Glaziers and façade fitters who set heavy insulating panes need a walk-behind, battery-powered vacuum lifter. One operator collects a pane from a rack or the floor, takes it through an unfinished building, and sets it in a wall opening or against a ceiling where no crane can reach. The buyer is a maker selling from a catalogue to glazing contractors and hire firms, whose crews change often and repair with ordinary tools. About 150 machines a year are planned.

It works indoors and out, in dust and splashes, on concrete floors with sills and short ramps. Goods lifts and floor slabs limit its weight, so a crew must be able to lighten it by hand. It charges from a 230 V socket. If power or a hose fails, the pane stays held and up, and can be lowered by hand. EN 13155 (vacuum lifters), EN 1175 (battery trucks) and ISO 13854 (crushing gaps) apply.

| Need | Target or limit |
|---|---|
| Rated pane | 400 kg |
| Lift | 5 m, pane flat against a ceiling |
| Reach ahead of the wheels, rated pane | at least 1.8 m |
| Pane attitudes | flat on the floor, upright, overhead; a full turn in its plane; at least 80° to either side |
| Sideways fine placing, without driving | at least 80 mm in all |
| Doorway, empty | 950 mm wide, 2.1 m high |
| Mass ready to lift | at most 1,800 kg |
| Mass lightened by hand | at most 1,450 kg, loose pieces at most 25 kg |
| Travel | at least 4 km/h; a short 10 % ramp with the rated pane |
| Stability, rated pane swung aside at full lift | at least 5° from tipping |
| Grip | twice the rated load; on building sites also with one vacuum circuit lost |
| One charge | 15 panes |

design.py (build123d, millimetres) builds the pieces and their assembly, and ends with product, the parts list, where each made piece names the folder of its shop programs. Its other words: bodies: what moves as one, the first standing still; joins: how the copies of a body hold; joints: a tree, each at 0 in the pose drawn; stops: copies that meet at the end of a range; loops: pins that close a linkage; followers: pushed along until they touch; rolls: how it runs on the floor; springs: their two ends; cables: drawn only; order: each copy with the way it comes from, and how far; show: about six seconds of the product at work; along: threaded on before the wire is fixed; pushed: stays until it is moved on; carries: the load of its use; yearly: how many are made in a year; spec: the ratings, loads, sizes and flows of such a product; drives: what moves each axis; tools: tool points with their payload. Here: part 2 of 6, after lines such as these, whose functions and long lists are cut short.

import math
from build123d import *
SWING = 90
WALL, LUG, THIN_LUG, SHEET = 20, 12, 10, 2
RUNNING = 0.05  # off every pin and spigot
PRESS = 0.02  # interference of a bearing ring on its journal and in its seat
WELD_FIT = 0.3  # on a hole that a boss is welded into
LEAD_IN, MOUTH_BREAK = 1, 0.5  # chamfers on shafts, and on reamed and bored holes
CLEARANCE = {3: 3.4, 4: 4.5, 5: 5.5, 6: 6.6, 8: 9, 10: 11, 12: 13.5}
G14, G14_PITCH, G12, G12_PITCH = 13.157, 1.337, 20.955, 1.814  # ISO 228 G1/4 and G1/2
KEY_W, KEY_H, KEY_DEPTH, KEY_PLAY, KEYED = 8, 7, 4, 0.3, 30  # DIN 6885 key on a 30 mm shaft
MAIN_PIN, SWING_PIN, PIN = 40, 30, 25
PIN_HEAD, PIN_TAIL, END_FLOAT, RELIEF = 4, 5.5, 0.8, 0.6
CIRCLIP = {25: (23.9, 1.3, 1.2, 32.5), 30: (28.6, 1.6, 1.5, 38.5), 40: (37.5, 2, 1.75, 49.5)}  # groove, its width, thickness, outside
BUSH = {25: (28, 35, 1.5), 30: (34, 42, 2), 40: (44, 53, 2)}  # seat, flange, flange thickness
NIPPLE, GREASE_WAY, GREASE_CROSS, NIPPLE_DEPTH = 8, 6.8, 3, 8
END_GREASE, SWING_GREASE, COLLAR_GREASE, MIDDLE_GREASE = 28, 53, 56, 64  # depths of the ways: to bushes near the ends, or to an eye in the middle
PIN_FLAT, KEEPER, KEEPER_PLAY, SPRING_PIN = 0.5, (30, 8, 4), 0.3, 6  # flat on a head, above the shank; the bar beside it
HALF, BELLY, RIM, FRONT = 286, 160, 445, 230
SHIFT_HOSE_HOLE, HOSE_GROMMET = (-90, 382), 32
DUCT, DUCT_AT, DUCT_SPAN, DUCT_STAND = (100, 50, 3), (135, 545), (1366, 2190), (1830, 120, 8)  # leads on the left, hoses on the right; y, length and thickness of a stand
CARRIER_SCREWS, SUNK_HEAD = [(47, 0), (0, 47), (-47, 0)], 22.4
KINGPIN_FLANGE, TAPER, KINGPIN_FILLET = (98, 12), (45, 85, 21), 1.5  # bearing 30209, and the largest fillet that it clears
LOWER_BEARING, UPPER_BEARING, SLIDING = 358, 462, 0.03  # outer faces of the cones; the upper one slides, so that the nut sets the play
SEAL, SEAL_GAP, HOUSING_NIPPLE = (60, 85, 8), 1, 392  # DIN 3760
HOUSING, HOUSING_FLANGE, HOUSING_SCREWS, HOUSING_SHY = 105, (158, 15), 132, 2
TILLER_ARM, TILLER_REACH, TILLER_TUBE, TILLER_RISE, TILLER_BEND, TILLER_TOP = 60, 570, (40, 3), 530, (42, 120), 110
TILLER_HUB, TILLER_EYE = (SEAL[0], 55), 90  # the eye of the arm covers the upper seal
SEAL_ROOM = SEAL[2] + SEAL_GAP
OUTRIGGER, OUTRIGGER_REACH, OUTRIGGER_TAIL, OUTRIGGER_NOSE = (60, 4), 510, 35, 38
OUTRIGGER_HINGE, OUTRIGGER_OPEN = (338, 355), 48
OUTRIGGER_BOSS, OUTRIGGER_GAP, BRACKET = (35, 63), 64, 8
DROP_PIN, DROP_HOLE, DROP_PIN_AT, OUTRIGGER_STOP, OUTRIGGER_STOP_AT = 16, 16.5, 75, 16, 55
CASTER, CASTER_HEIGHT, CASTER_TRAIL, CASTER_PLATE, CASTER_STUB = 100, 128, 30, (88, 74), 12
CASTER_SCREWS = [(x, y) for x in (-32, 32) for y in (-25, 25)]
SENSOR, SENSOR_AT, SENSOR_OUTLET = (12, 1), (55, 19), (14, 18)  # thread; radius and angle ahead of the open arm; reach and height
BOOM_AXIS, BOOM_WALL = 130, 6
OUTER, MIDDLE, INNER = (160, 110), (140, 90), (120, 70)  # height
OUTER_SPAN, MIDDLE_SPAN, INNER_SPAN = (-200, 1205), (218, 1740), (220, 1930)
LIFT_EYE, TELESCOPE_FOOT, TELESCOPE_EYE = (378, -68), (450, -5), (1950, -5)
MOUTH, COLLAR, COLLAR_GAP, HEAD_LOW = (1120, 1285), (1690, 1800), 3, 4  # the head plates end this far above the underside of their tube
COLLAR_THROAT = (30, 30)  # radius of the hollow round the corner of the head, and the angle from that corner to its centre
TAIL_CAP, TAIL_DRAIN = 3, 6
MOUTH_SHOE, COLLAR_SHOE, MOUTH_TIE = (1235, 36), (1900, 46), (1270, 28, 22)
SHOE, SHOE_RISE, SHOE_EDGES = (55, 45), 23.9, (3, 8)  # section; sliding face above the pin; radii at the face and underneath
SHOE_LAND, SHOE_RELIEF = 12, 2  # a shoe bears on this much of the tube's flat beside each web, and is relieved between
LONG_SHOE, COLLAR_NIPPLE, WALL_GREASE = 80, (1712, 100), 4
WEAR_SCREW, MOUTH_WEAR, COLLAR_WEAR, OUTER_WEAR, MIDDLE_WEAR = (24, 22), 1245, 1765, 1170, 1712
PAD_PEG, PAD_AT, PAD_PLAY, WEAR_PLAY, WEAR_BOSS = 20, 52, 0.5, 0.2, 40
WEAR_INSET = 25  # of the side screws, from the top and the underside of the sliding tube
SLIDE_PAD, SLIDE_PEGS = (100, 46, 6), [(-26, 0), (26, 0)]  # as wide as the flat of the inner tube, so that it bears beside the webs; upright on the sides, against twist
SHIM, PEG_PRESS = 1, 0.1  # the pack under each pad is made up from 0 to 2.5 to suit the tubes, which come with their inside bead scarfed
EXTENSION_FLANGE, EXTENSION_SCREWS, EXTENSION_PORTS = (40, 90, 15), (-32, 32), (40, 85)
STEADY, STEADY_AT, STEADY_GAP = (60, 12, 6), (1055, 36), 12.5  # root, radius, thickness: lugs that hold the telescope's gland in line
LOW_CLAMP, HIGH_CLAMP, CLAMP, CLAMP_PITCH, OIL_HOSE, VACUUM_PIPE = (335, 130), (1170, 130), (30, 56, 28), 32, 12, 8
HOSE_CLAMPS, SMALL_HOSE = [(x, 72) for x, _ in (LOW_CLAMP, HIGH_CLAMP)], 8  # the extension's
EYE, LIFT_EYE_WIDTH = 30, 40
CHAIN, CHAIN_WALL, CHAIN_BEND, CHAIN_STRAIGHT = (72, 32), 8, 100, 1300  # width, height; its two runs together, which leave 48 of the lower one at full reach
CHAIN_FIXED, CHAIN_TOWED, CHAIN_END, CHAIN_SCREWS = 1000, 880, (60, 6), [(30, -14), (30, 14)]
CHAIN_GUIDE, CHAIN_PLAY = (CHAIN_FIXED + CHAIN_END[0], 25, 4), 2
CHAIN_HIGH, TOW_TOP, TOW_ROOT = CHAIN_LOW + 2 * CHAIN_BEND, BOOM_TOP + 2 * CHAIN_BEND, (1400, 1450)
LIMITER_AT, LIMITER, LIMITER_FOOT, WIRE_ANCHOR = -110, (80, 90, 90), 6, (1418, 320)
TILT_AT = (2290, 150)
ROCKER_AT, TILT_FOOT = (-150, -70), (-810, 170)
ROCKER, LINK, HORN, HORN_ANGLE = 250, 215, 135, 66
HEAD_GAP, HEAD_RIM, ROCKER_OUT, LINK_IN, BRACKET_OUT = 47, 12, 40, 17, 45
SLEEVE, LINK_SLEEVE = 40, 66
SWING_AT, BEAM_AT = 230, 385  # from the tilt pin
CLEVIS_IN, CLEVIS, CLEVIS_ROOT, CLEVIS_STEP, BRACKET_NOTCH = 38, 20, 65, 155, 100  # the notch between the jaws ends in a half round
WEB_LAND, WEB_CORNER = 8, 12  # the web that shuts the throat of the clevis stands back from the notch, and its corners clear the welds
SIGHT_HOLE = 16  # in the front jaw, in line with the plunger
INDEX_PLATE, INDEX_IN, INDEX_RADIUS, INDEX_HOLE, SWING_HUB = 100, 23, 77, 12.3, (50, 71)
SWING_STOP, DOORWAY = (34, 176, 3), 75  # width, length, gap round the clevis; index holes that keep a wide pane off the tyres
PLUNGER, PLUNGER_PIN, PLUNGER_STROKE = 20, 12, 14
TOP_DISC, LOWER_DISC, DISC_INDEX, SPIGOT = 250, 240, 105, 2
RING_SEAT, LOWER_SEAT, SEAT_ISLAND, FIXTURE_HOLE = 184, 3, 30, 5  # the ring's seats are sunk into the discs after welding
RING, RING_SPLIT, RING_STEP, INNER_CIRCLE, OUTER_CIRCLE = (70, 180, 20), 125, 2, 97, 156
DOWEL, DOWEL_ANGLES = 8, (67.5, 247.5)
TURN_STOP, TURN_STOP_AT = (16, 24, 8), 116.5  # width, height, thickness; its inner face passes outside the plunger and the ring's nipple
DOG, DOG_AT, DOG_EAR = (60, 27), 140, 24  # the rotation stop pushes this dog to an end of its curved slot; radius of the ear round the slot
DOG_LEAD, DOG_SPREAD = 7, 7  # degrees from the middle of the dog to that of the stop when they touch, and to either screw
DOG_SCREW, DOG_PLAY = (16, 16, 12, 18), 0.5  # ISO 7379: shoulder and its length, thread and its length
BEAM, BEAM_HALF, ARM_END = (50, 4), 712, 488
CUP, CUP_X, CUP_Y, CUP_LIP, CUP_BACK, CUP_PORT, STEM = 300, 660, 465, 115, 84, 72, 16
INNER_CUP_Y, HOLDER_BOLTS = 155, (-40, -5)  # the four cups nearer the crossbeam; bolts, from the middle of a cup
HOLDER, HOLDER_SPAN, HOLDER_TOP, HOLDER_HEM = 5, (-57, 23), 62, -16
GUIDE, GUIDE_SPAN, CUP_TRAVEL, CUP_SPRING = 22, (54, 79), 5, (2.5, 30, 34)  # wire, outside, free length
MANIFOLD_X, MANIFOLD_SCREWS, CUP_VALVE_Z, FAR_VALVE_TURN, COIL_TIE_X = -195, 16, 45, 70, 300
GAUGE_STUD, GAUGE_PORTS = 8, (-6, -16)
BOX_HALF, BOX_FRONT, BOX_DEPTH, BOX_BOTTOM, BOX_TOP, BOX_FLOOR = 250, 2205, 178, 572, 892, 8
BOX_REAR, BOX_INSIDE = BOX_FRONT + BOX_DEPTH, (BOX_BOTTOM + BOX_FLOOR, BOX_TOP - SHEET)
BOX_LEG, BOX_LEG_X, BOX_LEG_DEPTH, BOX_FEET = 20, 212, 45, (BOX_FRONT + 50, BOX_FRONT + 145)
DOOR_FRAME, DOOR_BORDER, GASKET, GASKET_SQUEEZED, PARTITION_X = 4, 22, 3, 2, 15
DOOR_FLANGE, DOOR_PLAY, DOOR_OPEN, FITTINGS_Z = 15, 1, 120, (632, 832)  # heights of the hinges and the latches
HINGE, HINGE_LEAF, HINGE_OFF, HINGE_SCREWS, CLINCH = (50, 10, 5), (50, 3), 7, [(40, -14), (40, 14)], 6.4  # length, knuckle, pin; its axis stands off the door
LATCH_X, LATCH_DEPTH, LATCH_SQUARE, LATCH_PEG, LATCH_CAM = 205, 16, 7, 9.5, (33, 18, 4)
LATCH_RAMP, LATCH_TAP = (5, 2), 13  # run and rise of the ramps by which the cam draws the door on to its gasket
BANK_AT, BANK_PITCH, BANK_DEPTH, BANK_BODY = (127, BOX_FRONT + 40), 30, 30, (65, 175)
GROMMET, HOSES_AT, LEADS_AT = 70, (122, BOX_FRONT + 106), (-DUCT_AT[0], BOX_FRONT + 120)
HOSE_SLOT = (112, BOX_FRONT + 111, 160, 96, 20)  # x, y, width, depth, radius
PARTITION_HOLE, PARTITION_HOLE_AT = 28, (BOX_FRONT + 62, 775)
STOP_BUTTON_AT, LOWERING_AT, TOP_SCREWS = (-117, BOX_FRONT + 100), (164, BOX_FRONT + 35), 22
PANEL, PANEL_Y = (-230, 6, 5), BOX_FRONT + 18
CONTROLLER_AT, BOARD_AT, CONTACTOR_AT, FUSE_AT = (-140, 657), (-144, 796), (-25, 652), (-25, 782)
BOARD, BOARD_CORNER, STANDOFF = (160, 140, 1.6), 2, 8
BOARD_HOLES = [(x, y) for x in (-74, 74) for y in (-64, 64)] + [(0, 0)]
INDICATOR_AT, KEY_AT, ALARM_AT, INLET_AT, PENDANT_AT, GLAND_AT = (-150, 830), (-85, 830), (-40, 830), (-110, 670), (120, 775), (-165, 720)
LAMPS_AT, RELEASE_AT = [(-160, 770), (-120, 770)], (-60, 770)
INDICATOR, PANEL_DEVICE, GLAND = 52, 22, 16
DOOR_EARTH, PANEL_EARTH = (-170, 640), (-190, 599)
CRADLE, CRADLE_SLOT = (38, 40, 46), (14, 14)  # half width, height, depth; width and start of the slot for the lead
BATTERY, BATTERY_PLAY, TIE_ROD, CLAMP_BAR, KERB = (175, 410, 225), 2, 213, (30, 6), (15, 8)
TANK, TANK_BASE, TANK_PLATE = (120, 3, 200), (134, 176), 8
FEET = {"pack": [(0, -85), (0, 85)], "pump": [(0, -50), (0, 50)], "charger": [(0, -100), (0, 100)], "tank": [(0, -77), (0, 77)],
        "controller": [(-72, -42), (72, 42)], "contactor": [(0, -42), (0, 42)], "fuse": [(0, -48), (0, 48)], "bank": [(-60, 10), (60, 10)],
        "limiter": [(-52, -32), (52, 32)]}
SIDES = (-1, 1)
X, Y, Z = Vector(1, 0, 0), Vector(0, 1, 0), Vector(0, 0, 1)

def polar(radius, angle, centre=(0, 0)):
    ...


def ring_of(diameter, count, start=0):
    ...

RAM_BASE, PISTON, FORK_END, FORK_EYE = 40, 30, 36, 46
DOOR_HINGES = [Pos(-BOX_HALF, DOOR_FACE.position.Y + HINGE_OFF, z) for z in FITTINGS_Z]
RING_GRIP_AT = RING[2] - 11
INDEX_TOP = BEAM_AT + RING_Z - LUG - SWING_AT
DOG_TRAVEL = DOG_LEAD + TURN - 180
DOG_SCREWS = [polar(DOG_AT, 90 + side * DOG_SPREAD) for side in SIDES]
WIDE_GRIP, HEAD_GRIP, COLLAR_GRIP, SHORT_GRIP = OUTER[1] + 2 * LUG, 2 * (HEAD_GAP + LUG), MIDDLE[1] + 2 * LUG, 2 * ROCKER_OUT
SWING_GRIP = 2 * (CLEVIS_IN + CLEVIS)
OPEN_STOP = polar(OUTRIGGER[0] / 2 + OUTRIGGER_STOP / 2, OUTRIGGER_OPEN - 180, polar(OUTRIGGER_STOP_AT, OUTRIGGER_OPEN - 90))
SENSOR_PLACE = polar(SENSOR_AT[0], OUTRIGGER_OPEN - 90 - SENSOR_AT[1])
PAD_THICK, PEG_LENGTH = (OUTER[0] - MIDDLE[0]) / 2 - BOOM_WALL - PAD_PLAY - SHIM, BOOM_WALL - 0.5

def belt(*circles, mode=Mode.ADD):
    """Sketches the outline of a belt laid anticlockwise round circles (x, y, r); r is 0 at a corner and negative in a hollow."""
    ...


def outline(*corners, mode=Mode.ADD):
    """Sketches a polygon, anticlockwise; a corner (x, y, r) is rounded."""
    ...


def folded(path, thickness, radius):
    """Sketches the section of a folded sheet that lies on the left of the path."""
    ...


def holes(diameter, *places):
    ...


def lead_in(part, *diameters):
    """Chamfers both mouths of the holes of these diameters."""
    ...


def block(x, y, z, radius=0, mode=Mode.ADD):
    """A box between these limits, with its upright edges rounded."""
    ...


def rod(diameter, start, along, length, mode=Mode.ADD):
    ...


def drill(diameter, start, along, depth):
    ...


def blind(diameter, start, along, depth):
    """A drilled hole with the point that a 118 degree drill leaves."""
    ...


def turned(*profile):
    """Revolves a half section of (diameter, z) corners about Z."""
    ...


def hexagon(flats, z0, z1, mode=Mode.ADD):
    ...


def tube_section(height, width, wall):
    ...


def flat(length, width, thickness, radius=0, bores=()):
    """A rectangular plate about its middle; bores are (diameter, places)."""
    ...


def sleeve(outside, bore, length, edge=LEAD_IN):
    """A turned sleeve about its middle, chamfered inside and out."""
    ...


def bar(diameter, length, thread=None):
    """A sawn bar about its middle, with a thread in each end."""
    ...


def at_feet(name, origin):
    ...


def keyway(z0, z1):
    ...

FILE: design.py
def make_steering_housing():
    body, (flange, thick), race = HOUSING, HOUSING_FLANGE, TAPER[1] - PRESS
    low, high = LOWER_BEARING - SEAL_ROOM - RIM + WALL, UPPER_BEARING + SEAL_ROOM - RIM + WALL
    depth = TAPER[2] + SEAL_ROOM
    with BuildPart() as part:
        turned((race + 1, low), (body - 2, low), (body, low + 1), (body, -thick), (flange - 2, -thick), (flange, 1 - thick), (flange, -1), (flange - 2, 0), (body, 0), (body, high - 1),
               (body - 2, high), (race + 1, high), (race, high - 0.5), (race, high - depth), (race - 10, high - depth), (race - 10, low + depth), (race, low + depth), (race, low + 0.5))
        for place in ring_of(HOUSING_SCREWS, 4, 45):
            drill(10, place, -Z, thick)
        drill(NIPPLE, (0, 0, HOUSING_NIPPLE - RIM + WALL), Y, body)
    return part.part


def make_tiller_arm():
    with BuildPart() as part:
        with BuildSketch():
            belt((0, 0, TILLER_ARM / 2), (TILLER_REACH, 0, TILLER_ARM / 2))
            Circle(TILLER_EYE / 2)
            holes(TILLER_HUB[0] + WELD_FIT, (0, 0))
        extrude(amount=WALL)
    return part.part


def make_tiller_hub():
    outside, length = TILLER_HUB
    with BuildPart() as part:
        add(sleeve(outside, KEYED, length))
        keyway(-length / 2, length / 2)
    return part.part


TILLER_BOLT, TILLER_LEAD = 25, (16, 60)  # below the end of the column; hole for the cable, above its foot


def make_tiller_column():
    angle, radius = TILLER_BEND
    with BuildPart() as part:
        with BuildLine(Plane.YZ) as path:
            rise = Line((0, 0), (0, TILLER_RISE))
            bend = JernArc(rise @ 1, rise % 1, radius, -angle)
            top = Line(bend @ 1, bend @ 1 + (bend % 1) * TILLER_TOP)
        with BuildSketch():
            Circle(TILLER_TUBE[0] / 2)
            Circle(TILLER_TUBE[0] / 2 - TILLER_TUBE[1], mode=Mode.SUBTRACT)
        sweep(path=path.line)
        end = max(path.line.vertices(), key=lambda v: v.Z)
        along = Vector(0, *reversed(polar(1, angle)))
        drill(CLEARANCE[8], Vector(end) - along * TILLER_BOLT - X * TILLER_TUBE[0], X, 2 * TILLER_TUBE[0])
        drill(TILLER_LEAD[0], (0, 0, TILLER_LEAD[1]), -Y, TILLER_TUBE[0])
    return part.part


# Outriggers


def make_outrigger_bracket():
    root = HALF - OUTRIGGER_HINGE[0]
    locks = [polar(DROP_PIN_AT, OUTRIGGER_OPEN - 90), (0, DROP_PIN_AT)]
    with BuildPart() as part:
        with BuildSketch():
            belt((root, -78, 0), (OPEN_STOP[0], -60, 22), (*locks[0], 22), (42, 25, 30), (*locks[1], 22), (root, DROP_PIN_AT + 22, 0))
            holes(PIN, (0, 0))
            holes(DROP_HOLE, *locks)
            holes(SENSOR[0], SENSOR_PLACE)
        extrude(amount=BRACKET / 2, both=True)
        lead_in(part, PIN)
    return part.part


def make_outrigger_stop():
    return bar(OUTRIGGER_STOP, OUTRIGGER_GAP)


def make_outrigger_arm():
    size, wall = OUTRIGGER
    with BuildPart() as part:
        with BuildSketch(Plane.YZ.offset(-OUTRIGGER_TAIL)):
            tube_section(size, size, wall)
        extrude(amount=OUTRIGGER_TAIL + OUTRIGGER_REACH + OUTRIGGER_NOSE)
        drill(OUTRIGGER_BOSS[0], (0, 0, -size), Z, 2 * size)
        drill(DROP_HOLE, (DROP_PIN_AT, 0, -size), Z, 2 * size)
    return part.part


def make_outrigger_boss():
    return sleeve(OUTRIGGER_BOSS[0] - WELD_FIT, PIN, OUTRIGGER_BOSS[1], 0.5)


def make_outrigger_cap():
    return flat(OUTRIGGER[0] - 3, OUTRIGGER[0] - 3, 3, 6.5)


def make_caster_stub():
    return flat(2 * OUTRIGGER_NOSE, OUTRIGGER[0], CASTER_STUB, 2 * OUTRIGGER[1])


def make_caster_plate():
    return flat(*CASTER_PLATE, THIN_LUG, 12, [(8, CASTER_SCREWS)])


def make_drop_pin():
    tip = -SHORT_GRIP - 8
    with BuildPart() as part:
        turned((0, tip), (DROP_PIN - 5, tip), (DROP_PIN, tip + 5), (DROP_PIN, 0), (29, 0), (30, 0.5), (30, 27), (26, 30), (0, 30))
    return part.part


# Boom


def side_screws(section, x):
    """A low and a high wear screw beside a sliding tube, which hold it against the twist of a pane that is swung aside."""
    return [(x, BOOM_AXIS + side * (section[0] / 2 - WEAR_INSET)) for side in SIDES]


def boom_tube(section, span, wear=None, pads=False, greased=False, ports=(), screws=()):
    height, width = section
    with BuildPart() as part:
        with BuildSketch(Plane.YZ.offset(span[0])):
            tube_section(height, width, BOOM_WALL)
        extrude(amount=span[1] - span[0])
        if wear:
            drill(WEAR_SCREW[0], (wear, height / 2, 0), -Y, BOOM_WALL)
        if pads:
            for along, _ in SLIDE_PEGS:
                drill(PAD_PEG, (span[0] + PAD_AT + along, -height, 0), Y, 2 * height)
                drill(PAD_PEG, (span[0] + PAD_AT, along, -width), Z, 2 * width)
        if greased:
            drill(WALL_GREASE, (COLLAR_NIPPLE[0], COLLAR_NIPPLE[1] - BOOM_AXIS, -width), Z, 2 * width)
        for back in ports:
            drill(HOSE_GROMMET, (span[1] - back, height / 2, 0), -Y, BOOM_WALL)
        for along, across in screws:
            drill(6, (along, height / 2, -across), -Y, BOOM_WALL)
    return part.part


def make_outer_tube():
    return boom_tube(OUTER, OUTER_SPAN, OUTER_WEAR, screws=[*at_feet("limiter", (LIMITER_AT, 0)), *[(CHAIN_FIXED + x, y) for x, y in CHAIN_SCREWS]])


def make_middle_tube():
    return boom_tube(MIDDLE, MIDDLE_SPAN, MIDDLE_WEAR, pads=True, greased=True)


def make_inner_tube():
    return boom_tube(INNER, INNER_SPAN, pads=True, ports=EXTENSION_PORTS)


def make_tail_cap():
    drain = (BOOM_WALL + TAIL_DRAIN - OUTER[0] / 2, 0)
    return flat(OUTER[0] - BOOM_WALL, OUTER[1] - BOOM_WALL, TAIL_CAP, 1.5 * BOOM_WALL, [(TAIL_DRAIN, [drain])])


def make_steady_lug():
    root, radius, thickness = STEADY
    under = BOOM_AXIS - OUTER[0] / 2 - STEADY_AT[1]
    with BuildPart() as part:
        with BuildSketch():
            belt((0, 0, radius), (root / 2, under, 0), (-root / 2, under, 0))
            holes(CLEARANCE[8], (0, 0))
        extrude(amount=thickness)
    return part.part


def make_boom_plate():
    top = BOOM_AXIS + 45
    with BuildPart() as part:
        with BuildSketch():
            belt((0, 0, 55), (190, -100, -130), (*LIFT_EYE, 48), (545, 70, 20), (515, top - 20, 20), (-85, top - 20, 20), (-85, 70, 20))
            holes(MAIN_PIN, (0, 0), LIFT_EYE)
            holes(PIN, TELESCOPE_FOOT)
            holes(6, LOW_CLAMP, HOSE_CLAMPS[0])
        extrude(amount=LUG)
        lead_in(part, MAIN_PIN, PIN)
    return part.part


def make_mouth_cheek():
    top, low = BOOM_AXIS + OUTER[0] / 2 - 12, MOUTH_SHOE[1] - 28
    with BuildPart() as part:
        with BuildSketch():
            outline((MOUTH[0], low + 60, 12), (MOUTH_SHOE[0] - 25, low, 20), (MOUTH[1], low, 20), (MOUTH[1], top, 12), (MOUTH[0], top, 12))
            holes(PIN, MOUTH_SHOE)
            holes(WEAR_SCREW[0], *side_screws(MIDDLE, MOUTH_WEAR))
            holes(6, HIGH_CLAMP, HOSE_CLAMPS[1])
        extrude(amount=LUG)
        lead_in(part, PIN)
    return part.part


def make_mouth_tie():
    return flat(MOUTH_TIE[2], OUTER[1], LUG)


def make_collar_plate():
    top, front, boss = BOOM_AXIS + MIDDLE[0] / 2 - 10, COLLAR[1] - COLLAR_GAP, 25
    eye, (throat, angle) = 30, COLLAR_THROAT
    hollow = polar(throat - COLLAR_GAP, angle, (COLLAR[1], BOOM_AXIS - INNER[0] / 2 + HEAD_LOW))
    with BuildPart() as part:
        with BuildSketch():
            belt((COLLAR[0] + 12, 70, 12), (COLLAR_WEAR, TELESCOPE_EYE[1], eye), (*TELESCOPE_EYE, eye), (*COLLAR_SHOE, boss), (*hollow, -throat),
                 (front - 8, top - 8, 8), (COLLAR[0] + 8, top - 8, 8))
            holes(PIN, COLLAR_SHOE, TELESCOPE_EYE)
            holes(WEAR_SCREW[0], *side_screws(INNER, COLLAR_WEAR))
            holes(NIPPLE, COLLAR_NIPPLE)
        extrude(amount=LUG)
        lead_in(part, PIN)
    return part.part


def head_section():
    """Sketches a plate across the inner tube that fills the room between the head plates."""
    low, high = HEAD_LOW - INNER[0] / 2, INNER[0] / 2 + HEAD_RIM
    outline((low, -HEAD_GAP), (high, -HEAD_GAP), (high, HEAD_GAP), (low, HEAD_GAP))


def flange_screws():
    with Locations(*[(x, 0, LUG) for x in EXTENSION_SCREWS]):
        CounterSinkHole(CLEARANCE[10] / 2, SUNK_HEAD / 2, counter_sink_angle=90)


def make_anchor_plate():
    with BuildPart() as part:
        with BuildSketch():
            RectangleRounded(MIDDLE[0] - BOOM_WALL, MIDDLE[1] - BOOM_WALL, 1.5 * BOOM_WALL)
        extrude(amount=LUG)
        flange_screws()
    return part.part


def make_tube_collar():
    with BuildPart() as part:
        with BuildSketch():
            head_section()
            RectangleRounded(INNER[0] + WELD_FIT, INNER[1] + WELD_FIT, 2 * BOOM_WALL, mode=Mode.SUBTRACT)
        extrude(amount=LUG)
    return part.part


def make_tube_cap():
    with BuildPart() as part:
        with BuildSketch():
            head_section()
        extrude(amount=LUG)
        flange_screws()
    return part.part


def make_head_plate():
    rear, low = COLLAR[1] - TILT_AT[0], BOOM_AXIS - INNER[0] / 2 + HEAD_LOW - TILT_AT[1]
    (tail, root), top = (x - TILT_AT[0] for x in TOW_ROOT), TOW_TOP - LUG - TILT_AT[1]
    horn = (root + 25, TILT_FOOT[1] + 60, -25), (root, top, 0), (tail, top, 0), (tail + 25, TILT_FOOT[1] - 10, 25)  # carries the tow arm
    with BuildPart() as part:
        with BuildSketch():
            belt((0, 0, 45), (-440, 145, 60), *horn, (rear - 40, 85, -40), (rear + 10, low + 10, 10), (rear + 160, low - 60, -60), (*ROCKER_AT, 40))
            holes(PIN, (0, 0), ROCKER_AT, TILT_FOOT)
            holes(5, (WIRE_ANCHOR[0] - TILT_AT[0], WIRE_ANCHOR[1] - TILT_AT[1]))
        extrude(amount=LUG)
        lead_in(part, PIN)
    return part.part


def make_tow_arm():
    """Reaches back from the head plates to the moving end of the energy chain"""
    (tail, root), half, wide = (x - CHAIN_TOWED for x in TOW_ROOT), CHAIN[0] / 2, HEAD_GRIP / 2 + 5
    with BuildPart() as part:
        with BuildSketch():
            outline((0, -half, 5), (tail - 60, -half, 40), (tail - 5, -wide, 20), (root, -wide, 5), (root, wide, 5), (tail - 5, wide, 20), (tail - 60, half, 40), (0, half, 5))
            holes(6, *CHAIN_SCREWS)
        extrude(amount=LUG)
    return part.part


def make_chain_guide():
    return flat(*CHAIN_GUIDE)


def make_slide_pad():
    with BuildPart() as part:
        with BuildSketch():
            RectangleRounded(*SLIDE_PAD)
        extrude(amount=PAD_THICK)
        for place in SLIDE_PEGS:
            rod(PAD_PEG + PEG_PRESS, place, -Z, PEG_LENGTH)
        chamfer(part.edges().group_by(Axis.Z)[0], LEAD_IN)
    return part.part


def make_pad_shim():
    return flat(*SLIDE_PAD[:2], SHIM, SLIDE_PAD[2], [(PAD_PEG + 1, SLIDE_PEGS)])


def make_wear_boss():
    with BuildPart() as part:
        with BuildSketch():
            Circle(WEAR_BOSS / 2)
            holes(WEAR_SCREW[0], (0, 0))
        extrude(amount=LUG)
    return part.part


def relief_width(section):
    return section[1] - 4 * BOOM_WALL - 2 * SHOE_LAND


def shoe(gap, length, slider):
    """A block of oil-filled nylon, as the pads are, that settles on its pin, so that both its lands carry the sliding tube along their whole length."""
    half, under, (lead, belly), relief = length / 2, SHOE_RISE - SHOE[1], SHOE_EDGES, relief_width(slider) / 2
    with BuildPart() as part:
        with BuildSketch():
            outline((-half, under, belly), (half, under, belly), (half, SHOE_RISE, lead), (-half, SHOE_RISE, lead))
            holes(PIN, (0, 0))
        extrude(amount=(gap - 1) / 2, both=True)
        block((-length, length), (SHOE_RISE - SHOE_RELIEF, SHOE[1]), (-relief, relief), mode=Mode.SUBTRACT)
    return part.part


def make_mouth_shoe():
    return shoe(OUTER[1], SHOE[0], MIDDLE)


def make_collar_shoe():
    return shoe(MIDDLE[1], LONG_SHOE, INNER)


def spacer(outside, pin, gap, eye):
    return sleeve(outside, pin + 0.2, (gap - eye) / 2 - 0.5)


def make_lift_spacer():
    return spacer(50, MAIN_PIN, OUTER[1], LIFT_EYE_WIDTH)


def make_foot_spacer():
    return spacer(40, PIN, OUTER[1], EYE)


def make_rod_spacer():
    return spacer(40, PIN, MIDDLE[1], EYE)


# Pins


def headed_pin(size, grip, greased=(), reach=END_GREASE, head=None, kept=False):
    """A pin about the middle of its grip, with its head up and a circlip groove below; greased: the ends that take a nipple; kept: it has a flat for a keeper."""
    shank, head, (groove, width, _, _) = size - RUNNING, head or size + 7, CIRCLIP[size]
    top, clip, tip = grip / 2 + PIN_HEAD, -grip / 2 - END_FLOAT, -grip / 2 - PIN_TAIL
    with BuildPart() as part:
        turned((0, tip), (shank - 2, tip), (shank, tip + 1), (shank, clip - width), (groove, clip - width), (groove, clip), (shank, clip),
               (shank, grip / 2 - width), (shank - RELIEF, grip / 2 - width), (shank - RELIEF, grip / 2), (head, grip / 2), (head, top - 1), (head - 2, top), (0, top))
        for side in greased:
            end = top if side > 0 else tip
            blind(GREASE_WAY, (0, 0, end), -side * Z, reach)
            drill(NIPPLE, (0, 0, end), -side * Z, NIPPLE_DEPTH)
            drill(GREASE_CROSS, (0, 0, end - side * (reach - 4)), X, size)
        if kept:
            block((-head, head), (size / 2 + PIN_FLAT, head), (grip / 2, top), mode=Mode.SUBTRACT)
    return part.part


def make_main_pin():
    return headed_pin(MAIN_PIN, WIDE_GRIP, SIDES, MIDDLE_GREASE, kept=True)


def make_long_pin():
    return headed_pin(PIN, WIDE_GRIP, SIDES, MIDDLE_GREASE)


def make_head_pin():
    return headed_pin(PIN, HEAD_GRIP, SIDES, kept=True)


def make_collar_pin():
    return headed_pin(PIN, COLLAR_GRIP, SIDES, COLLAR_GREASE)


def make_short_pin():
    return headed_pin(PIN, SHORT_GRIP, kept=True)


def make_shift_pin():
    return headed_pin(PIN, FORK_END)


def make_swing_pin():
    return headed_pin(SWING_PIN, SWING_GRIP, (1,), SWING_GREASE, head=46)


def make_horn_pin():
    shank, end = PIN - RUNNING, BRACKET_OUT
    with BuildPart() as part:
        turned((0, -end), (shank - 2, -end), (shank, 1 - end), (shank, end - 1), (shank - 2, end), (0, end))
        drill(SPRING_PIN, (0, -PIN, 0), Y, 2 * PIN)
    return part.part


def make_pin_keeper():
    return flat(*KEEPER)


# Tilt linkage and head


def make_rocker_plate():
    with BuildPart() as part:
        with BuildSketch():
            belt((0, 0, 31), (ROCKER, 0, 25))
            holes(SLEEVE + WELD_FIT, (0, 0))
            holes(PIN, (ROCKER, 0))
        extrude(amount=THIN_LUG)
        lead_in(part, PIN)
    return part.part


def make_rocker_tube():
    return sleeve(SLEEVE, BUSH[PIN][0], 2 * BRACKET_OUT)


def make_link_plate():
    with BuildPart() as part:
        with BuildSketch():
            belt((0, 0, 25), (LINK / 2, -130, -130), (LINK, 0, 30), (LINK / 2, -135, 180))
            holes(BUSH[PIN][0], (0, 0))
            holes(SLEEVE + WELD_FIT, (LINK, 0))
        extrude(amount=THIN_LUG)
        lead_in(part, BUSH[PIN][0])
    return part.part


def make_link_sleeve():
    with BuildPart() as part:
        add(sleeve(SLEEVE, PIN, LINK_SLEEVE))
        drill(SPRING_PIN, (0, -SLEEVE, 0), Y, 2 * SLEEVE)
    return part.part


def make_bracket_plate():
    horn, edge = polar(HORN, HORN_ANGLE), CLEVIS_IN + CLEVIS
    with BuildPart() as part:
        with BuildSketch():
            belt((0, 0, 33), (CLEVIS_ROOT, 20 - edge, 20), (CLEVIS_STEP, -edge, 0), (CLEVIS_STEP, -CLEVIS_IN, 0), (BRACKET_NOTCH + CLEVIS_IN, 0, -CLEVIS_IN),
                 (CLEVIS_STEP, CLEVIS_IN, 0), (CLEVIS_STEP, edge, 0), (135, edge + 25, -25), (*horn, 25))
            holes(BUSH[PIN][0], (0, 0), horn)
        extrude(amount=THIN_LUG)
        lead_in(part, BUSH[PIN][0])
    return part.part


def clevis_plate(*bores):
    root, step, narrow = CLEVIS_ROOT - SWING_AT, CLEVIS_STEP - SWING_AT, BRACKET_OUT - THIN_LUG
    with BuildPart() as part:
        with BuildSketch():
            belt((root, -narrow, 0), (step, -narrow, 0), (step, -BRACKET_OUT, 0), (0, 0, BRACKET_OUT), (step, BRACKET_OUT, 0), (step, narrow, 0), (root, narrow, 0))
            holes(SWING_PIN, (0, 0))
            for diameter, radius in bores:
                holes(diameter, (-radius, 0))
        extrude(amount=CLEVIS)
        lead_in(part, SWING_PIN)
    return part.part


def make_front_clevis():
    return clevis_plate((SIGHT_HOLE, INDEX_RADIUS))


def make_rear_clevis():
    return clevis_plate((PLUNGER, INDEX_RADIUS))


def make_bracket_web():
    """Keeps the head bracket square when the pane is swung aside"""
    return flat(2 * CLEVIS_IN, 2 * (BRACKET_OUT - THIN_LUG), THIN_LUG, WEB_CORNER)


def index_plate(*turns):
    with BuildPart() as part:
        with BuildSketch():
            belt((INDEX_TOP, -INDEX_PLATE, 0), (INDEX_TOP, INDEX_PLATE, 0), (0, 0, INDEX_PLATE))
            holes(SWING_HUB[0] + WELD_FIT, (0, 0))
            holes(INDEX_HOLE, *[polar(INDEX_RADIUS, 180 + turn) for turn in turns])
        extrude(amount=LUG)
    return part.part


def make_front_index_plate():
    return index_plate(-SWING, 0, SWING)


def make_rear_index_plate():
    return index_plate(-SWING, -DOORWAY, 0, DOORWAY, SWING)


def make_swing_stop():
    """A bar whose two ends meet the flanks of the rear clevis."""
    width, length, gap = SWING_STOP
    with BuildPart() as part:
        with BuildSketch():
            with Locations((BRACKET_OUT + width / 2, 0)):
                RectangleRounded(width, length, 4)
            Circle(BRACKET_OUT + gap, mode=Mode.SUBTRACT)
        extrude(amount=LUG)
    return part.part


def make_swing_hub():
    return sleeve(SWING_HUB[0], BUSH[SWING_PIN][0], SWING_HUB[1], 0.5)

def make_lower_disc():
    reach = DOG_SPREAD + DOG_TRAVEL - math.degrees(DOG_PLAY / 2 / DOG_AT)
    with BuildPart() as part:
        with BuildSketch():
            belt((0, 0, LOWER_DISC / 2), *[(*polar(DOG_AT, 90 + side * reach), DOG_EAR) for side in SIDES])  # ear for the plunger and the stop dog
            with BuildLine(mode=Mode.PRIVATE):
                track = CenterArc((0, 0), DOG_AT, 90 - reach, 2 * reach)
            SlotArc(track, DOG_SCREW[0] + DOG_PLAY, mode=Mode.SUBTRACT)
            holes(CLEARANCE[8], *ring_of(OUTER_CIRCLE, 8))
            holes(DOWEL, *[polar(OUTER_CIRCLE / 2, angle) for angle in DOWEL_ANGLES])
            holes(PLUNGER, (0, DISC_INDEX))
            holes(FIXTURE_HOLE, (0, 0))
        extrude(amount=LUG + LOWER_SEAT)
        with BuildSketch(Plane.XY.offset(LUG)):
            Circle(RING_SEAT / 2)
            holes(SEAT_ISLAND, (0, 0))
        extrude(amount=LOWER_SEAT, mode=Mode.SUBTRACT)
        lead_in(part, DOWEL)
    return part.part


def stop_notch(mode=Mode.ADD):
    """Sketches the notch in the rim of the top disc that the rotation stop is welded into"""
    with Locations((0, -TURN_STOP_AT)):
        Rectangle(TURN_STOP[0] + WELD_FIT, 2 * TURN_STOP[2], align=(Align.CENTER, Align.MAX), mode=mode)


def make_top_disc():
    spigot = RING[0] - RUNNING
    with BuildPart() as part:
        turned((0, -SPIGOT), (spigot - 1, -SPIGOT), (spigot, 0.5 - SPIGOT), (spigot, 0), (RING_SEAT, 0), (RING_SEAT, -SPIGOT), (TOP_DISC, -SPIGOT), (TOP_DISC, THIN_LUG), (0, THIN_LUG))
        for place in ring_of(2 * DISC_INDEX, 8):
            drill(INDEX_HOLE, (*place, -SPIGOT), Z, THIN_LUG + SPIGOT)
        for place in ring_of(INNER_CIRCLE, 6):
            drill(8, place, Z, THIN_LUG)
        with BuildSketch(Plane.XY.offset(-SPIGOT)):
            stop_notch()
        extrude(amount=THIN_LUG + SPIGOT, mode=Mode.SUBTRACT)
    return part.part


def make_rotation_stop():
    return flat(*TURN_STOP)


def make_stop_dog():
    """Gives way by its own width and the stop's, so that the frame keeps a full turn"""
    half, inner, outer = DOG[0] / 2, DOG_AT - DOG[1] / 2, DOG_AT + DOG[1] / 2
    cos, sin = polar(1, DOG_LEAD)
    tip, root = ((y * sin - TURN_STOP[0] / 2) / cos for y in (TURN_STOP_AT, inner))  # the flanks of the nose lie flat on the stop
    with BuildPart() as part:
        with BuildSketch():
            outline((-tip, TURN_STOP_AT, 1), (tip, TURN_STOP_AT, 1), (root, inner, 2), (half, inner, 6), (half, outer, 6), (-half, outer, 6), (-half, inner, 6), (-root, inner, 2))
            holes(DOG_SCREW[2], *DOG_SCREWS)
        extrude(amount=LUG)
    return part.part


# Frame


def make_crossbeam():
    size, wall = BEAM
    with BuildPart() as part:
        with BuildSketch(Plane.YZ):
            tube_section(size, size, wall)
        extrude(amount=BEAM_HALF, both=True)
        drill(GAUGE_STUD, (0, 0, size / 2), -Z, wall)
        for side in SIDES:
            drill(4, (MANIFOLD_X + side * MANIFOLD_SCREWS, -size / 2, 0), Y, wall)
    return part.part


def make_cup_arm():
    size, wall = BEAM
    with BuildPart() as part:
        with BuildSketch(Plane.XZ.offset(-ARM_END)):
            tube_section(size, size, wall)
        extrude(amount=ARM_END - size / 2)
        for y in (cup + bolt for cup in (INNER_CUP_Y, CUP_Y) for bolt in HOLDER_BOLTS):
            drill(CLEARANCE[8], (-size, y, 0), X, 2 * size)
    return part.part


HOLDER_HALF = BEAM[0] / 2 + HOLDER


def make_cup_holder():
    with BuildPart() as part:
        with BuildSketch(Plane.XZ.offset(-HOLDER_SPAN[1])):
            folded([(HOLDER_HALF, HOLDER_HEM), (HOLDER_HALF, HOLDER_TOP), (-HOLDER_HALF, HOLDER_TOP), (-HOLDER_HALF, HOLDER_HEM)], HOLDER, HOLDER)
        extrude(amount=HOLDER_SPAN[1] - HOLDER_SPAN[0])
        drill(GUIDE, (0, 0, HOLDER_TOP), -Z, HOLDER)
        for y in HOLDER_BOLTS:
            drill(CLEARANCE[8], (-HOLDER_HALF, y, 0), X, 2 * HOLDER_HALF)
    return part.part


def make_cup_guide():
    return sleeve(GUIDE - WELD_FIT, STEM, GUIDE_SPAN[1] - GUIDE_SPAN[0], 0.5)


def make_cup_spring():
    wire, outside, _ = CUP_SPRING
    with BuildPart() as part:
        turned((outside - 2 * wire, 0), (outside, 0), (outside, CUP_BACK - HOLDER_TOP), (outside - 2 * wire, CUP_BACK - HOLDER_TOP))
    return part.part


# Control box

SHELL_NUTS = [(hinge.position.Y - along, hinge.position.Z + up) for hinge in DOOR_HINGES for along, up in HINGE_SCREWS]
DOOR_NUTS = [(hinge.position.X + along, hinge.position.Z + up) for hinge in DOOR_HINGES for along, up in HINGE_SCREWS]
DOOR_HALF, DOOR_SPAN = BOX_HALF - DOOR_PLAY, (BOX_BOTTOM - DOOR_PLAY - 2 * SHEET, BOX_TOP + DOOR_PLAY + 2 * SHEET)


def make_box_shell():
    with BuildPart() as part:
        with BuildSketch(Plane.XY.offset(BOX_INSIDE[0])):
            folded([(-BOX_HALF, BOX_REAR), (-BOX_HALF, BOX_FRONT), (BOX_HALF, BOX_FRONT), (BOX_HALF, BOX_REAR)], SHEET, SHEET)
        extrude(amount=BOX_INSIDE[1] - BOX_INSIDE[0])
        for y, z in SHELL_NUTS:
            drill(CLINCH, (-BOX_HALF, y, z), X, SHEET)
    return part.part


def box_plate(thickness, *bores, slot=None):
    with BuildPart() as part:
        with BuildSketch():
            outline((-BOX_HALF, BOX_FRONT, 2 * SHEET), (BOX_HALF, BOX_FRONT, 2 * SHEET), (BOX_HALF, BOX_REAR), (-BOX_HALF, BOX_REAR))
            for diameter, places in bores:
                holes(diameter, *places)
            if slot:
                with Locations(slot[:2]):
                    RectangleRounded(*slot[2:], mode=Mode.SUBTRACT)
        extrude(amount=thickness)
    return part.part


BOX_SCREWS = [(side * (BOX_LEG_X + BOX_LEG / 2), y) for side in SIDES for y in BOX_FEET]
LID_SCREWS = [(x + side * TOP_SCREWS, y) for x, y in (STOP_BUTTON_AT, LOWERING_AT) for side in SIDES]


def make_box_floor():
    return box_plate(BOX_FLOOR, (GROMMET, [LEADS_AT]), (8, BOX_SCREWS), (CLEARANCE[8], at_feet("bank", BANK_AT)), slot=HOSE_SLOT)


def make_box_lid():
    return box_plate(SHEET, (GROMMET, [HOSES_AT]), (16, [STOP_BUTTON_AT, LOWERING_AT]), (CLEARANCE[5], LID_SCREWS))


def make_box_partition():
    """Keeps the oil on the right from the electrics on the left."""
    front, (low, high) = BOX_FRONT + SHEET, BOX_INSIDE
    with BuildPart() as part:
        with BuildSketch():
            outline((front, low), (BOX_REAR, low), (BOX_REAR, high), (front, high))
            holes(PARTITION_HOLE, PARTITION_HOLE_AT)
        extrude(amount=SHEET)
    return part.part


def door_frame(thickness):
    edge, low, high = BOX_HALF - DOOR_BORDER, BOX_BOTTOM + DOOR_BORDER, BOX_TOP - DOOR_BORDER
    with BuildPart() as part:
        with BuildSketch():
            outline(*[(x, z, 2 * SHEET) for x, z in ((-BOX_HALF, BOX_BOTTOM), (BOX_HALF, BOX_BOTTOM), (BOX_HALF, BOX_TOP), (-BOX_HALF, BOX_TOP))])
            for left, right in ((-edge, PARTITION_X - DOOR_BORDER / 2), (PARTITION_X + DOOR_BORDER / 2, edge)):
                outline((left, low, 5), (right, low, 5), (right, high, 5), (left, high, 5), mode=Mode.SUBTRACT)
        extrude(amount=thickness)
    return part.part


def make_door_frame():
    return door_frame(DOOR_FRAME)


DOOR_HOLES = {INDICATOR + 0.4: [INDICATOR_AT], PANEL_DEVICE + 0.4: [KEY_AT, ALARM_AT, INLET_AT, RELEASE_AT, *LAMPS_AT, *[(LATCH_X, z) for z in FITTINGS_Z]],
              GLAND + 0.3: [GLAND_AT], CLEARANCE[5]: [DOOR_EARTH], CLINCH: DOOR_NUTS}


def make_box_door():
    """Its flanges lap over the box, and keep it straight against the gasket"""
    low, high = DOOR_SPAN
    with BuildPart() as part:
        with BuildSketch(Plane.YZ):
            folded([(low, DOOR_FLANGE), (low, 0), (high, 0), (high, DOOR_FLANGE)], SHEET, SHEET)
        extrude(amount=DOOR_HALF, both=True)
        for diameter, places in DOOR_HOLES.items():
            for place in places:
                drill(diameter, place, Z, SHEET)
    return part.part


def make_pendant_cradle():
    (half, height, depth), (slot, start) = CRADLE, CRADLE_SLOT
    with BuildPart() as part:
        with BuildSketch():
            folded([(-half, height), (-half, 0), (half, 0), (half, height)], SHEET, SHEET)
        extrude(amount=depth)
        with BuildSketch(Plane.XZ):
            outline((-slot / 2, start, 6), (slot / 2, start, 6), (slot / 2, depth + 1), (-slot / 2, depth + 1))
        extrude(amount=-SHEET, mode=Mode.SUBTRACT)
    return part.part


PANEL_SCREWS = [(x - foot[0], z + foot[1]) for name, (x, z) in (("controller", CONTROLLER_AT), ("contactor", CONTACTOR_AT), ("fuse", FUSE_AT)) for foot in FEET[name]]
BOARD_POSTS = [(BOARD_AT[0] + x, BOARD_AT[1] + y) for x, y in BOARD_HOLES]


def make_box_panel():
    low, high = BOX_INSIDE
    with BuildPart() as part:
        with BuildSketch():
            outline((PANEL[0], low), (PANEL[1], low), (PANEL[1], high), (PANEL[0], high))
            holes(5, *PANEL_SCREWS, PANEL_EARTH)
            holes(3, *BOARD_POSTS)
        extrude(amount=PANEL[2])
    return part.part


def make_relay_board():
    return flat(*BOARD, BOARD_CORNER, [(3.2, BOARD_HOLES)])


# Under the hood


def make_tank_base():
    return flat(*TANK_BASE, TANK_PLATE, 10, [(CLEARANCE[8], FEET["tank"])])


def make_tank_tube():
    with BuildPart() as part:
        with BuildSketch():
            Circle(TANK[0] / 2)
            Circle(TANK[0] / 2 - TANK[1], mode=Mode.SUBTRACT)
        extrude(amount=TANK[2])
    return part.part


def make_tank_lid():
    with BuildPart() as part:
        with BuildSketch():
            Circle(TANK[0] / 2 + 5)
            holes(G12, (0, 0))
        extrude(amount=TANK_PLATE)
    return part.part


def make_battery_kerb():
    half, end = BATTERY[0] / 2 + BATTERY_PLAY, BATTERY[1] / 2 + BATTERY_PLAY
    width, thickness = KERB
    with BuildPart() as part:
        with BuildSketch():
            outline((-half - width, -end - width, 10), (-CLAMP_BAR[0], -end - width), (-CLAMP_BAR[0], -end), (-half, -end, 4), (-half, end, 4), (-CLAMP_BAR[0], end),
                    (-CLAMP_BAR[0], end + width), (-half - width, end + width, 10))
        extrude(amount=thickness)
    return part.part


def make_battery_bar():
    return flat(CLAMP_BAR[0], 2 * TIE_ROD + 24, CLAMP_BAR[1], 4, [(CLEARANCE[8], [(0, -TIE_ROD), (0, TIE_ROD)])])


# Standard parts


def make_cap_screw(size, length):
    head, key = {3: (5.5, 2.5), 4: (7, 3), 5: (8.5, 4), 6: (10, 5), 8: (13, 6), 10: (16, 8), 12: (18, 10)}[size]
    with BuildPart() as part:
        turned((0, -length), (size - 0.8, -length), (size, 0.4 - length), (size, 0), (head, 0), (head, 0.9 * size), (head - 0.2 * size, size), (0, size))
        hexagon(key, 0.45 * size, size, Mode.SUBTRACT)
    return part.part


def make_button_screw(size, length):
    head, height, key = {4: (7.6, 2.2, 2.5), 5: (9.5, 2.75, 3), 6: (10.5, 3.3, 4), 8: (14, 4.4, 5)}[size]
    with BuildPart() as part:
        turned((0, -length), (size - 0.8, -length), (size, 0.4 - length), (size, 0), (head, 0), (head, 0.15 * height), (0.85 * head, 0.55 * height), (1.25 * key, height), (0, height))
        hexagon(key, 0.4 * height, height, Mode.SUBTRACT)
    return part.part


def make_sunk_screw(size, length):
    with BuildPart() as part:
        turned((0, -length), (size - 2, -length), (size, 1 - length), (size, -0.62 * size), (2.24 * size, 0), (0, 0))
        hexagon(0.6 * size, -0.44 * size, 0, Mode.SUBTRACT)
    return part.part


def make_shoulder_screw():
    shoulder, length, size, thread = DOG_SCREW
    head, height, key, tip = 24, 11, 8, -length - thread
    with BuildPart() as part:
        turned((0, tip), (size - 2, tip), (size, tip + 1), (size, -length), (shoulder, -length), (shoulder, 0), (head, 0), (head, height - 1), (head - 2, height), (0, height))
        hexagon(key, 0.45 * height, height, Mode.SUBTRACT)
    return part.part


FLATS = {5: 8, 8: 13, 10: 16, 12: 18, 16: 24, 20: 30}


def make_hex_bolt(size, length):
    with BuildPart() as part:
        turned((0, -length), (size - 1.2, -length), (size, 0.6 - length), (size, 0), (0, 0))
        hexagon(FLATS[size], 0, {8: 5.3, 10: 6.4, 12: 7.5}[size])
    return part.part


def make_lock_nut(size):
    metal, height = {5: (4.7, 6.2), 8: (6.8, 9.2), 16: (14.8, 19.6), 20: (18, 24)}[size]
    with BuildPart() as part:
        hexagon(FLATS[size], 0, metal)
        turned((0, metal), (0.94 * FLATS[size], metal), (0.8 * FLATS[size], height), (0, height))
        drill(size, (0, 0, 0), Z, height)
    return part.part


def make_ring(bore, outside, height):
    with BuildPart() as part:
        turned((bore, 0), (outside, 0), (outside, height), (bore, height))
    return part.part


def make_plain_rod(diameter, z0, z1):
    with BuildPart() as part:
        turned((0, z0), (diameter - 1.2, z0), (diameter, z0 + 0.6), (diameter, z1 - 0.6), (diameter - 1.2, z1), (0, z1))
    return part.part


def make_key(length):
    with BuildPart() as part:
        with BuildSketch():
            SlotOverall(length, KEY_W)
        extrude(amount=KEY_H)
    return part.part


def make_circlip(size):
    groove, _, thickness, outside = CIRCLIP[size]
    with BuildPart() as part:
        turned((groove, -thickness), (outside, -thickness), (outside, 0), (groove, 0))
        block((0, outside), (-1.5, 1.5), (-thickness, 0), mode=Mode.SUBTRACT)
    return part.part


def make_bush(size, length):
    """Flanged; the flange lies on z = 0."""
    outside, flange, thickness = BUSH[size]
    with BuildPart() as part:
        turned((size, thickness - length), (outside - 1, thickness - length), (outside, thickness - length + 1), (outside, 0), (flange, 0), (flange, thickness), (size, thickness))
    return part.part


def make_nipple():
    with BuildPart() as part:
        turned((0, -5.5), (NIPPLE, -5.5), (NIPPLE, 3), (4.5, 6), (6.5, 8), (6.5, 9.5), (4, 11.5), (0, 11.5))
        hexagon(9, 0, 3)
    return part.part


def make_angle_nipple():
    with BuildPart() as part:
        rod(NIPPLE, (0, 0, 0), -Z, 5.5)
        hexagon(9, 0, 11)
        rod(4.5, (0, 0, 6.5), X, 11)
        rod(6.5, (10, 0, 6.5), X, 4)
    return part.part


def make_wear_screw():
    size, length = WEAR_SCREW
    with BuildPart() as part:
        turned((0, 0), (size - 2, 0), (size, 1), (size, length), (0, length))
        hexagon(10, length - 8, length, Mode.SUBTRACT)
    return part.part


def make_taper_cone():
    bore, outside, width = TAPER
    with BuildPart() as part:
        turned((bore + 4, 0), (bore + 16, 0), (outside - 6.1, 3), (outside - 14.1, width - 1), (bore, width - 1), (bore, 2))
    return part.part


def make_taper_cup():
    _, outside, width = TAPER
    with BuildPart() as part:
        turned((outside - 6, 3), (outside, 3), (outside, width), (outside - 14, width), (outside - 14, width - 1))
    return part.part


def make_slewing_inner():
    bore, _, height = RING
    with BuildPart() as part:
        turned((bore, RING_STEP), (RING_SPLIT - 0.2, RING_STEP), (RING_SPLIT - 0.2, 7), (RING_SPLIT + 5.8, 10), (RING_SPLIT - 0.2, 13), (RING_SPLIT - 0.2, height), (bore, height))
        for place in ring_of(INNER_CIRCLE, 6):
            drill(CLEARANCE[8], place, Z, height)
            drill(14, place, Z, RING_GRIP_AT)
    return part.part


def make_slewing_outer():
    _, outside, height = RING
    with BuildPart() as part:
        turned((RING_SPLIT, 0), (outside, 0), (outside, height - RING_STEP), (RING_SPLIT, height - RING_STEP), (RING_SPLIT, 13), (RING_SPLIT + 6, 10), (RING_SPLIT, 7))
        for place in ring_of(OUTER_CIRCLE, 8):
            drill(8, place, Z, height)
        for angle in DOWEL_ANGLES:
            drill(DOWEL + 0.05, polar(OUTER_CIRCLE / 2, angle), Z, 10)
    return part.part


def make_plunger_body(thread):
    with BuildPart() as part:
        rod(PLUNGER, (0, 0, 0), -Z, thread)
        hexagon(24, 0, 10)
        rod(20, (0, 0, 10), Z, 16)
        drill(PLUNGER_PIN + 0.1, (0, 0, -thread), Z, thread + 4 + PLUNGER_STROKE)
        drill(8.1, (0, 0, 0), Z, 26)
    return part.part


def make_plunger_pin(thread):
    tip = 1 - thread - PLUNGER_STROKE
    with BuildPart() as part:
        turned((0, tip), (PLUNGER_PIN - 2, tip), (PLUNGER_PIN, tip + 1), (PLUNGER_PIN, 4), (8, 4), (8, 26), (20, 26), (20, 36), (33, 41), (33, 47), (24, 52), (0, 52))
    return part.part


def make_ring_nipple():
    with BuildPart() as part:
        hexagon(9, 0, 12)
        turned((0, 12), (11, 12), (11, 20), (8, 22), (0, 22))
    return part.part


def make_pipe_clamp(pipe):
    length, width, height = CLAMP
    with BuildPart() as part:
        block((-length / 2, length / 2), (-width / 2, width / 2), (0, height), 3)
        for side in SIDES:
            drill(pipe, (-length, side * CLAMP_PITCH / 2, height / 2 + 3), X, 2 * length)
        drill(CLEARANCE[6], (0, 0, 0), Z, height)
        drill(11, (0, 0, height), -Z, 7)
    return part.part


def make_end_cap():
    size, wall = BEAM
    ribs = size / 2 - wall + PRESS
    with BuildPart() as part:
        block((-size / 2, size / 2), (-size / 2, size / 2), (0, 4), 2 * wall)
        block((-ribs, ribs), (-ribs, ribs), (-12, 0), wall)
        block((wall + 2 - size / 2, size / 2 - wall - 2), (wall + 2 - size / 2, size / 2 - wall - 2), (-12, 0), 2, Mode.SUBTRACT)
    return part.part


def make_grommet(hole, panel, lip=5):
    with BuildPart() as part:
        turned((hole - 8, -2), (hole + 5, -2), (hole + 5, 0), (hole, 0), (hole, panel), (hole + lip, panel), (hole + lip, panel + 2), (hole - 8, panel + 2))
    return part.part


HOSE_LANE, HOSE_PITCH, LIMITER_LEAD = 9, 17, (7, 0, 25)  # half the pitch of a pair of hoses; from pair to pair; the lead's size and place behind them
LID_PAIRS = {"extension": (SMALL_HOSE, -1), "tilt": (OIL_HOSE, 0), "telescope": (OIL_HOSE, 1)}


def make_lid_grommet():
    """A plug that is moulded tight round six hoses and a lead."""
    with BuildPart() as part:
        turned((0, -3), (GROMMET + 5, -3), (GROMMET + 5, 0), (GROMMET, 0), (GROMMET, SHEET), (GROMMET + 8, SHEET), (GROMMET + 4, SHEET + 4), (0, SHEET + 4))
        for size, across in LID_PAIRS.values():
            for lane in SIDES:
                drill(size, (across * HOSE_PITCH, lane * HOSE_LANE, -3), Z, 12)
        drill(LIMITER_LEAD[0], (*LIMITER_LEAD[1:], -3), Z, 12)
    return part.part


def make_door_gasket():
    return door_frame(GASKET)


def make_column_grommet():
    outside, wall = TILLER_TUBE
    hole = TILLER_LEAD[0]
    with BuildPart() as part:
        with BuildSketch():
            for near, far in ((outside / 2, outside / 2 + 2), (outside / 2 - wall - 1.5, outside / 2 - wall)):
                add(Circle(far, mode=Mode.PRIVATE) - Circle(near, mode=Mode.PRIVATE))
        extrude(amount=hole, both=True)
        rod(hole + 2, (0, 0, 0), -Y, outside, Mode.INTERSECT)
        rod(hole, (0, wall + 2.5 - outside / 2, 0), -Y, wall + 2.5)
        drill(hole - 6, (0, 0, 0), -Y, outside)
    return part.part


def make_edge_trim(opening, panel):
    _, _, width, height, radius = opening
    with BuildPart() as part:
        for grow, z, mode in ((3, (-2, 0), Mode.ADD), (0, (0, panel), Mode.ADD), (3, (panel, panel + 2), Mode.ADD), (-3, (-2, panel + 2), Mode.SUBTRACT)):
            block((-width / 2 - grow, width / 2 + grow), (-height / 2 - grow, height / 2 + grow), z, radius + grow, mode)
    return part.part


def make_duct_trim():
    width, height, wall = DUCT
    with BuildPart() as part:
        for grow, z, mode in ((1.5, (-6, 2), Mode.ADD), (0, (-6, 0), Mode.SUBTRACT), (-wall, (-6, 0), Mode.ADD), (-wall - 1.5, (-6, 2), Mode.SUBTRACT)):
            block((-width / 2 - grow, width / 2 + grow), (-height / 2 - grow, height / 2 + grow), z, 2 * wall + grow, mode)
    return part.part


def make_chain_end():
    (width, height), (length, floor) = CHAIN, CHAIN_END
    with BuildPart() as part:
        block((0, length), (-width / 2, width / 2), (0, height))
        block((0, length), (CHAIN_WALL - width / 2, width / 2 - CHAIN_WALL), (floor, height), mode=Mode.SUBTRACT)
        for place in CHAIN_SCREWS:
            drill(CLEARANCE[6], place, Z, floor)
    return part.part


def make_box_leaf():
    """The half of a hinge that lies on the side of the box, with the pin, and two lugs that stop the door."""
    (length, barrel, pin), (reach, thickness) = HINGE, HINGE_LEAF
    with BuildPart() as part:
        block((-thickness, 0), (-reach, 0), (-length / 2, length / 2))
        with BuildSketch(Plane.XY.rotated((0, 0, DOOR_OPEN))):
            Circle(barrel / 2)
            outline((0, thickness - HINGE_OFF), (2 * HINGE_OFF, thickness - HINGE_OFF), (2 * HINGE_OFF, 2), (0, 2))
        extrude(amount=length / 2, both=True)
        block((-reach, reach), (-barrel / 2 - 0.5, reach), (-barrel - 0.1, barrel + 0.1), mode=Mode.SUBTRACT)
        rod(pin, (0, 0, -length / 2), Z, length)
        for along, up in HINGE_SCREWS:
            drill(CLEARANCE[5], (0, -along, up), -X, thickness)
    return part.part


def make_door_leaf():
    (length, barrel, pin), (reach, thickness) = HINGE, HINGE_LEAF
    with BuildPart() as part:
        block((HINGE_OFF, reach), (-HINGE_OFF, thickness - HINGE_OFF), (-length / 2, length / 2))
        block((DOOR_PLAY, HINGE_OFF), (-HINGE_OFF, 0), (-barrel, barrel))
        rod(barrel, (0, 0, -barrel), Z, 2 * barrel)
        drill(pin + 0.1, (0, 0, -barrel), Z, 2 * barrel)
        for along, up in HINGE_SCREWS:
            drill(CLEARANCE[5], (along, -HINGE_OFF, up), Y, thickness)
    return part.part


def make_clinch_nut():
    with BuildPart() as part:
        turned((5, -0.9), (CLINCH, -0.9), (CLINCH, 0), (8.7, 0), (8.7, 2), (5, 2))
    return part.part


def make_latch_body():
    size = PANEL_DEVICE
    with BuildPart() as part:
        turned((12.1, -LATCH_DEPTH), (size, -LATCH_DEPTH), (size, -12), (size + 1.4, -SHEET - 0.05), (size, -SHEET - 0.05), (size, 0), (size + 6, 0), (size + 6, 3), (size + 4, 4), (12.1, 4))
        with BuildSketch(Plane.XY.offset(4)):
            SlotArc(CenterArc((0, 0), LATCH_PEG, 0, 90, mode=Mode.PRIVATE), 3.05)
        extrude(amount=-2, mode=Mode.SUBTRACT)
    return part.part


LATCH_END = -LATCH_DEPTH - LATCH_CAM[2]


def make_latch_spindle():
    half = LATCH_SQUARE / 2
    with BuildPart() as part:
        turned((0, -LATCH_DEPTH - 0.1), (12, -LATCH_DEPTH - 0.1), (12, 4), (24, 4), (24, 6), (0, 6))
        block((-4, 4), (-4, 4), (6, 14), 1)  # for an 8 mm square key
        block((-half, half), (-half, half), (LATCH_END, 0))
        rod(3, (LATCH_PEG, 0, 4), -Z, 1.8)
        drill(5, (0, 0, LATCH_END), Z, LATCH_TAP)
    return part.part
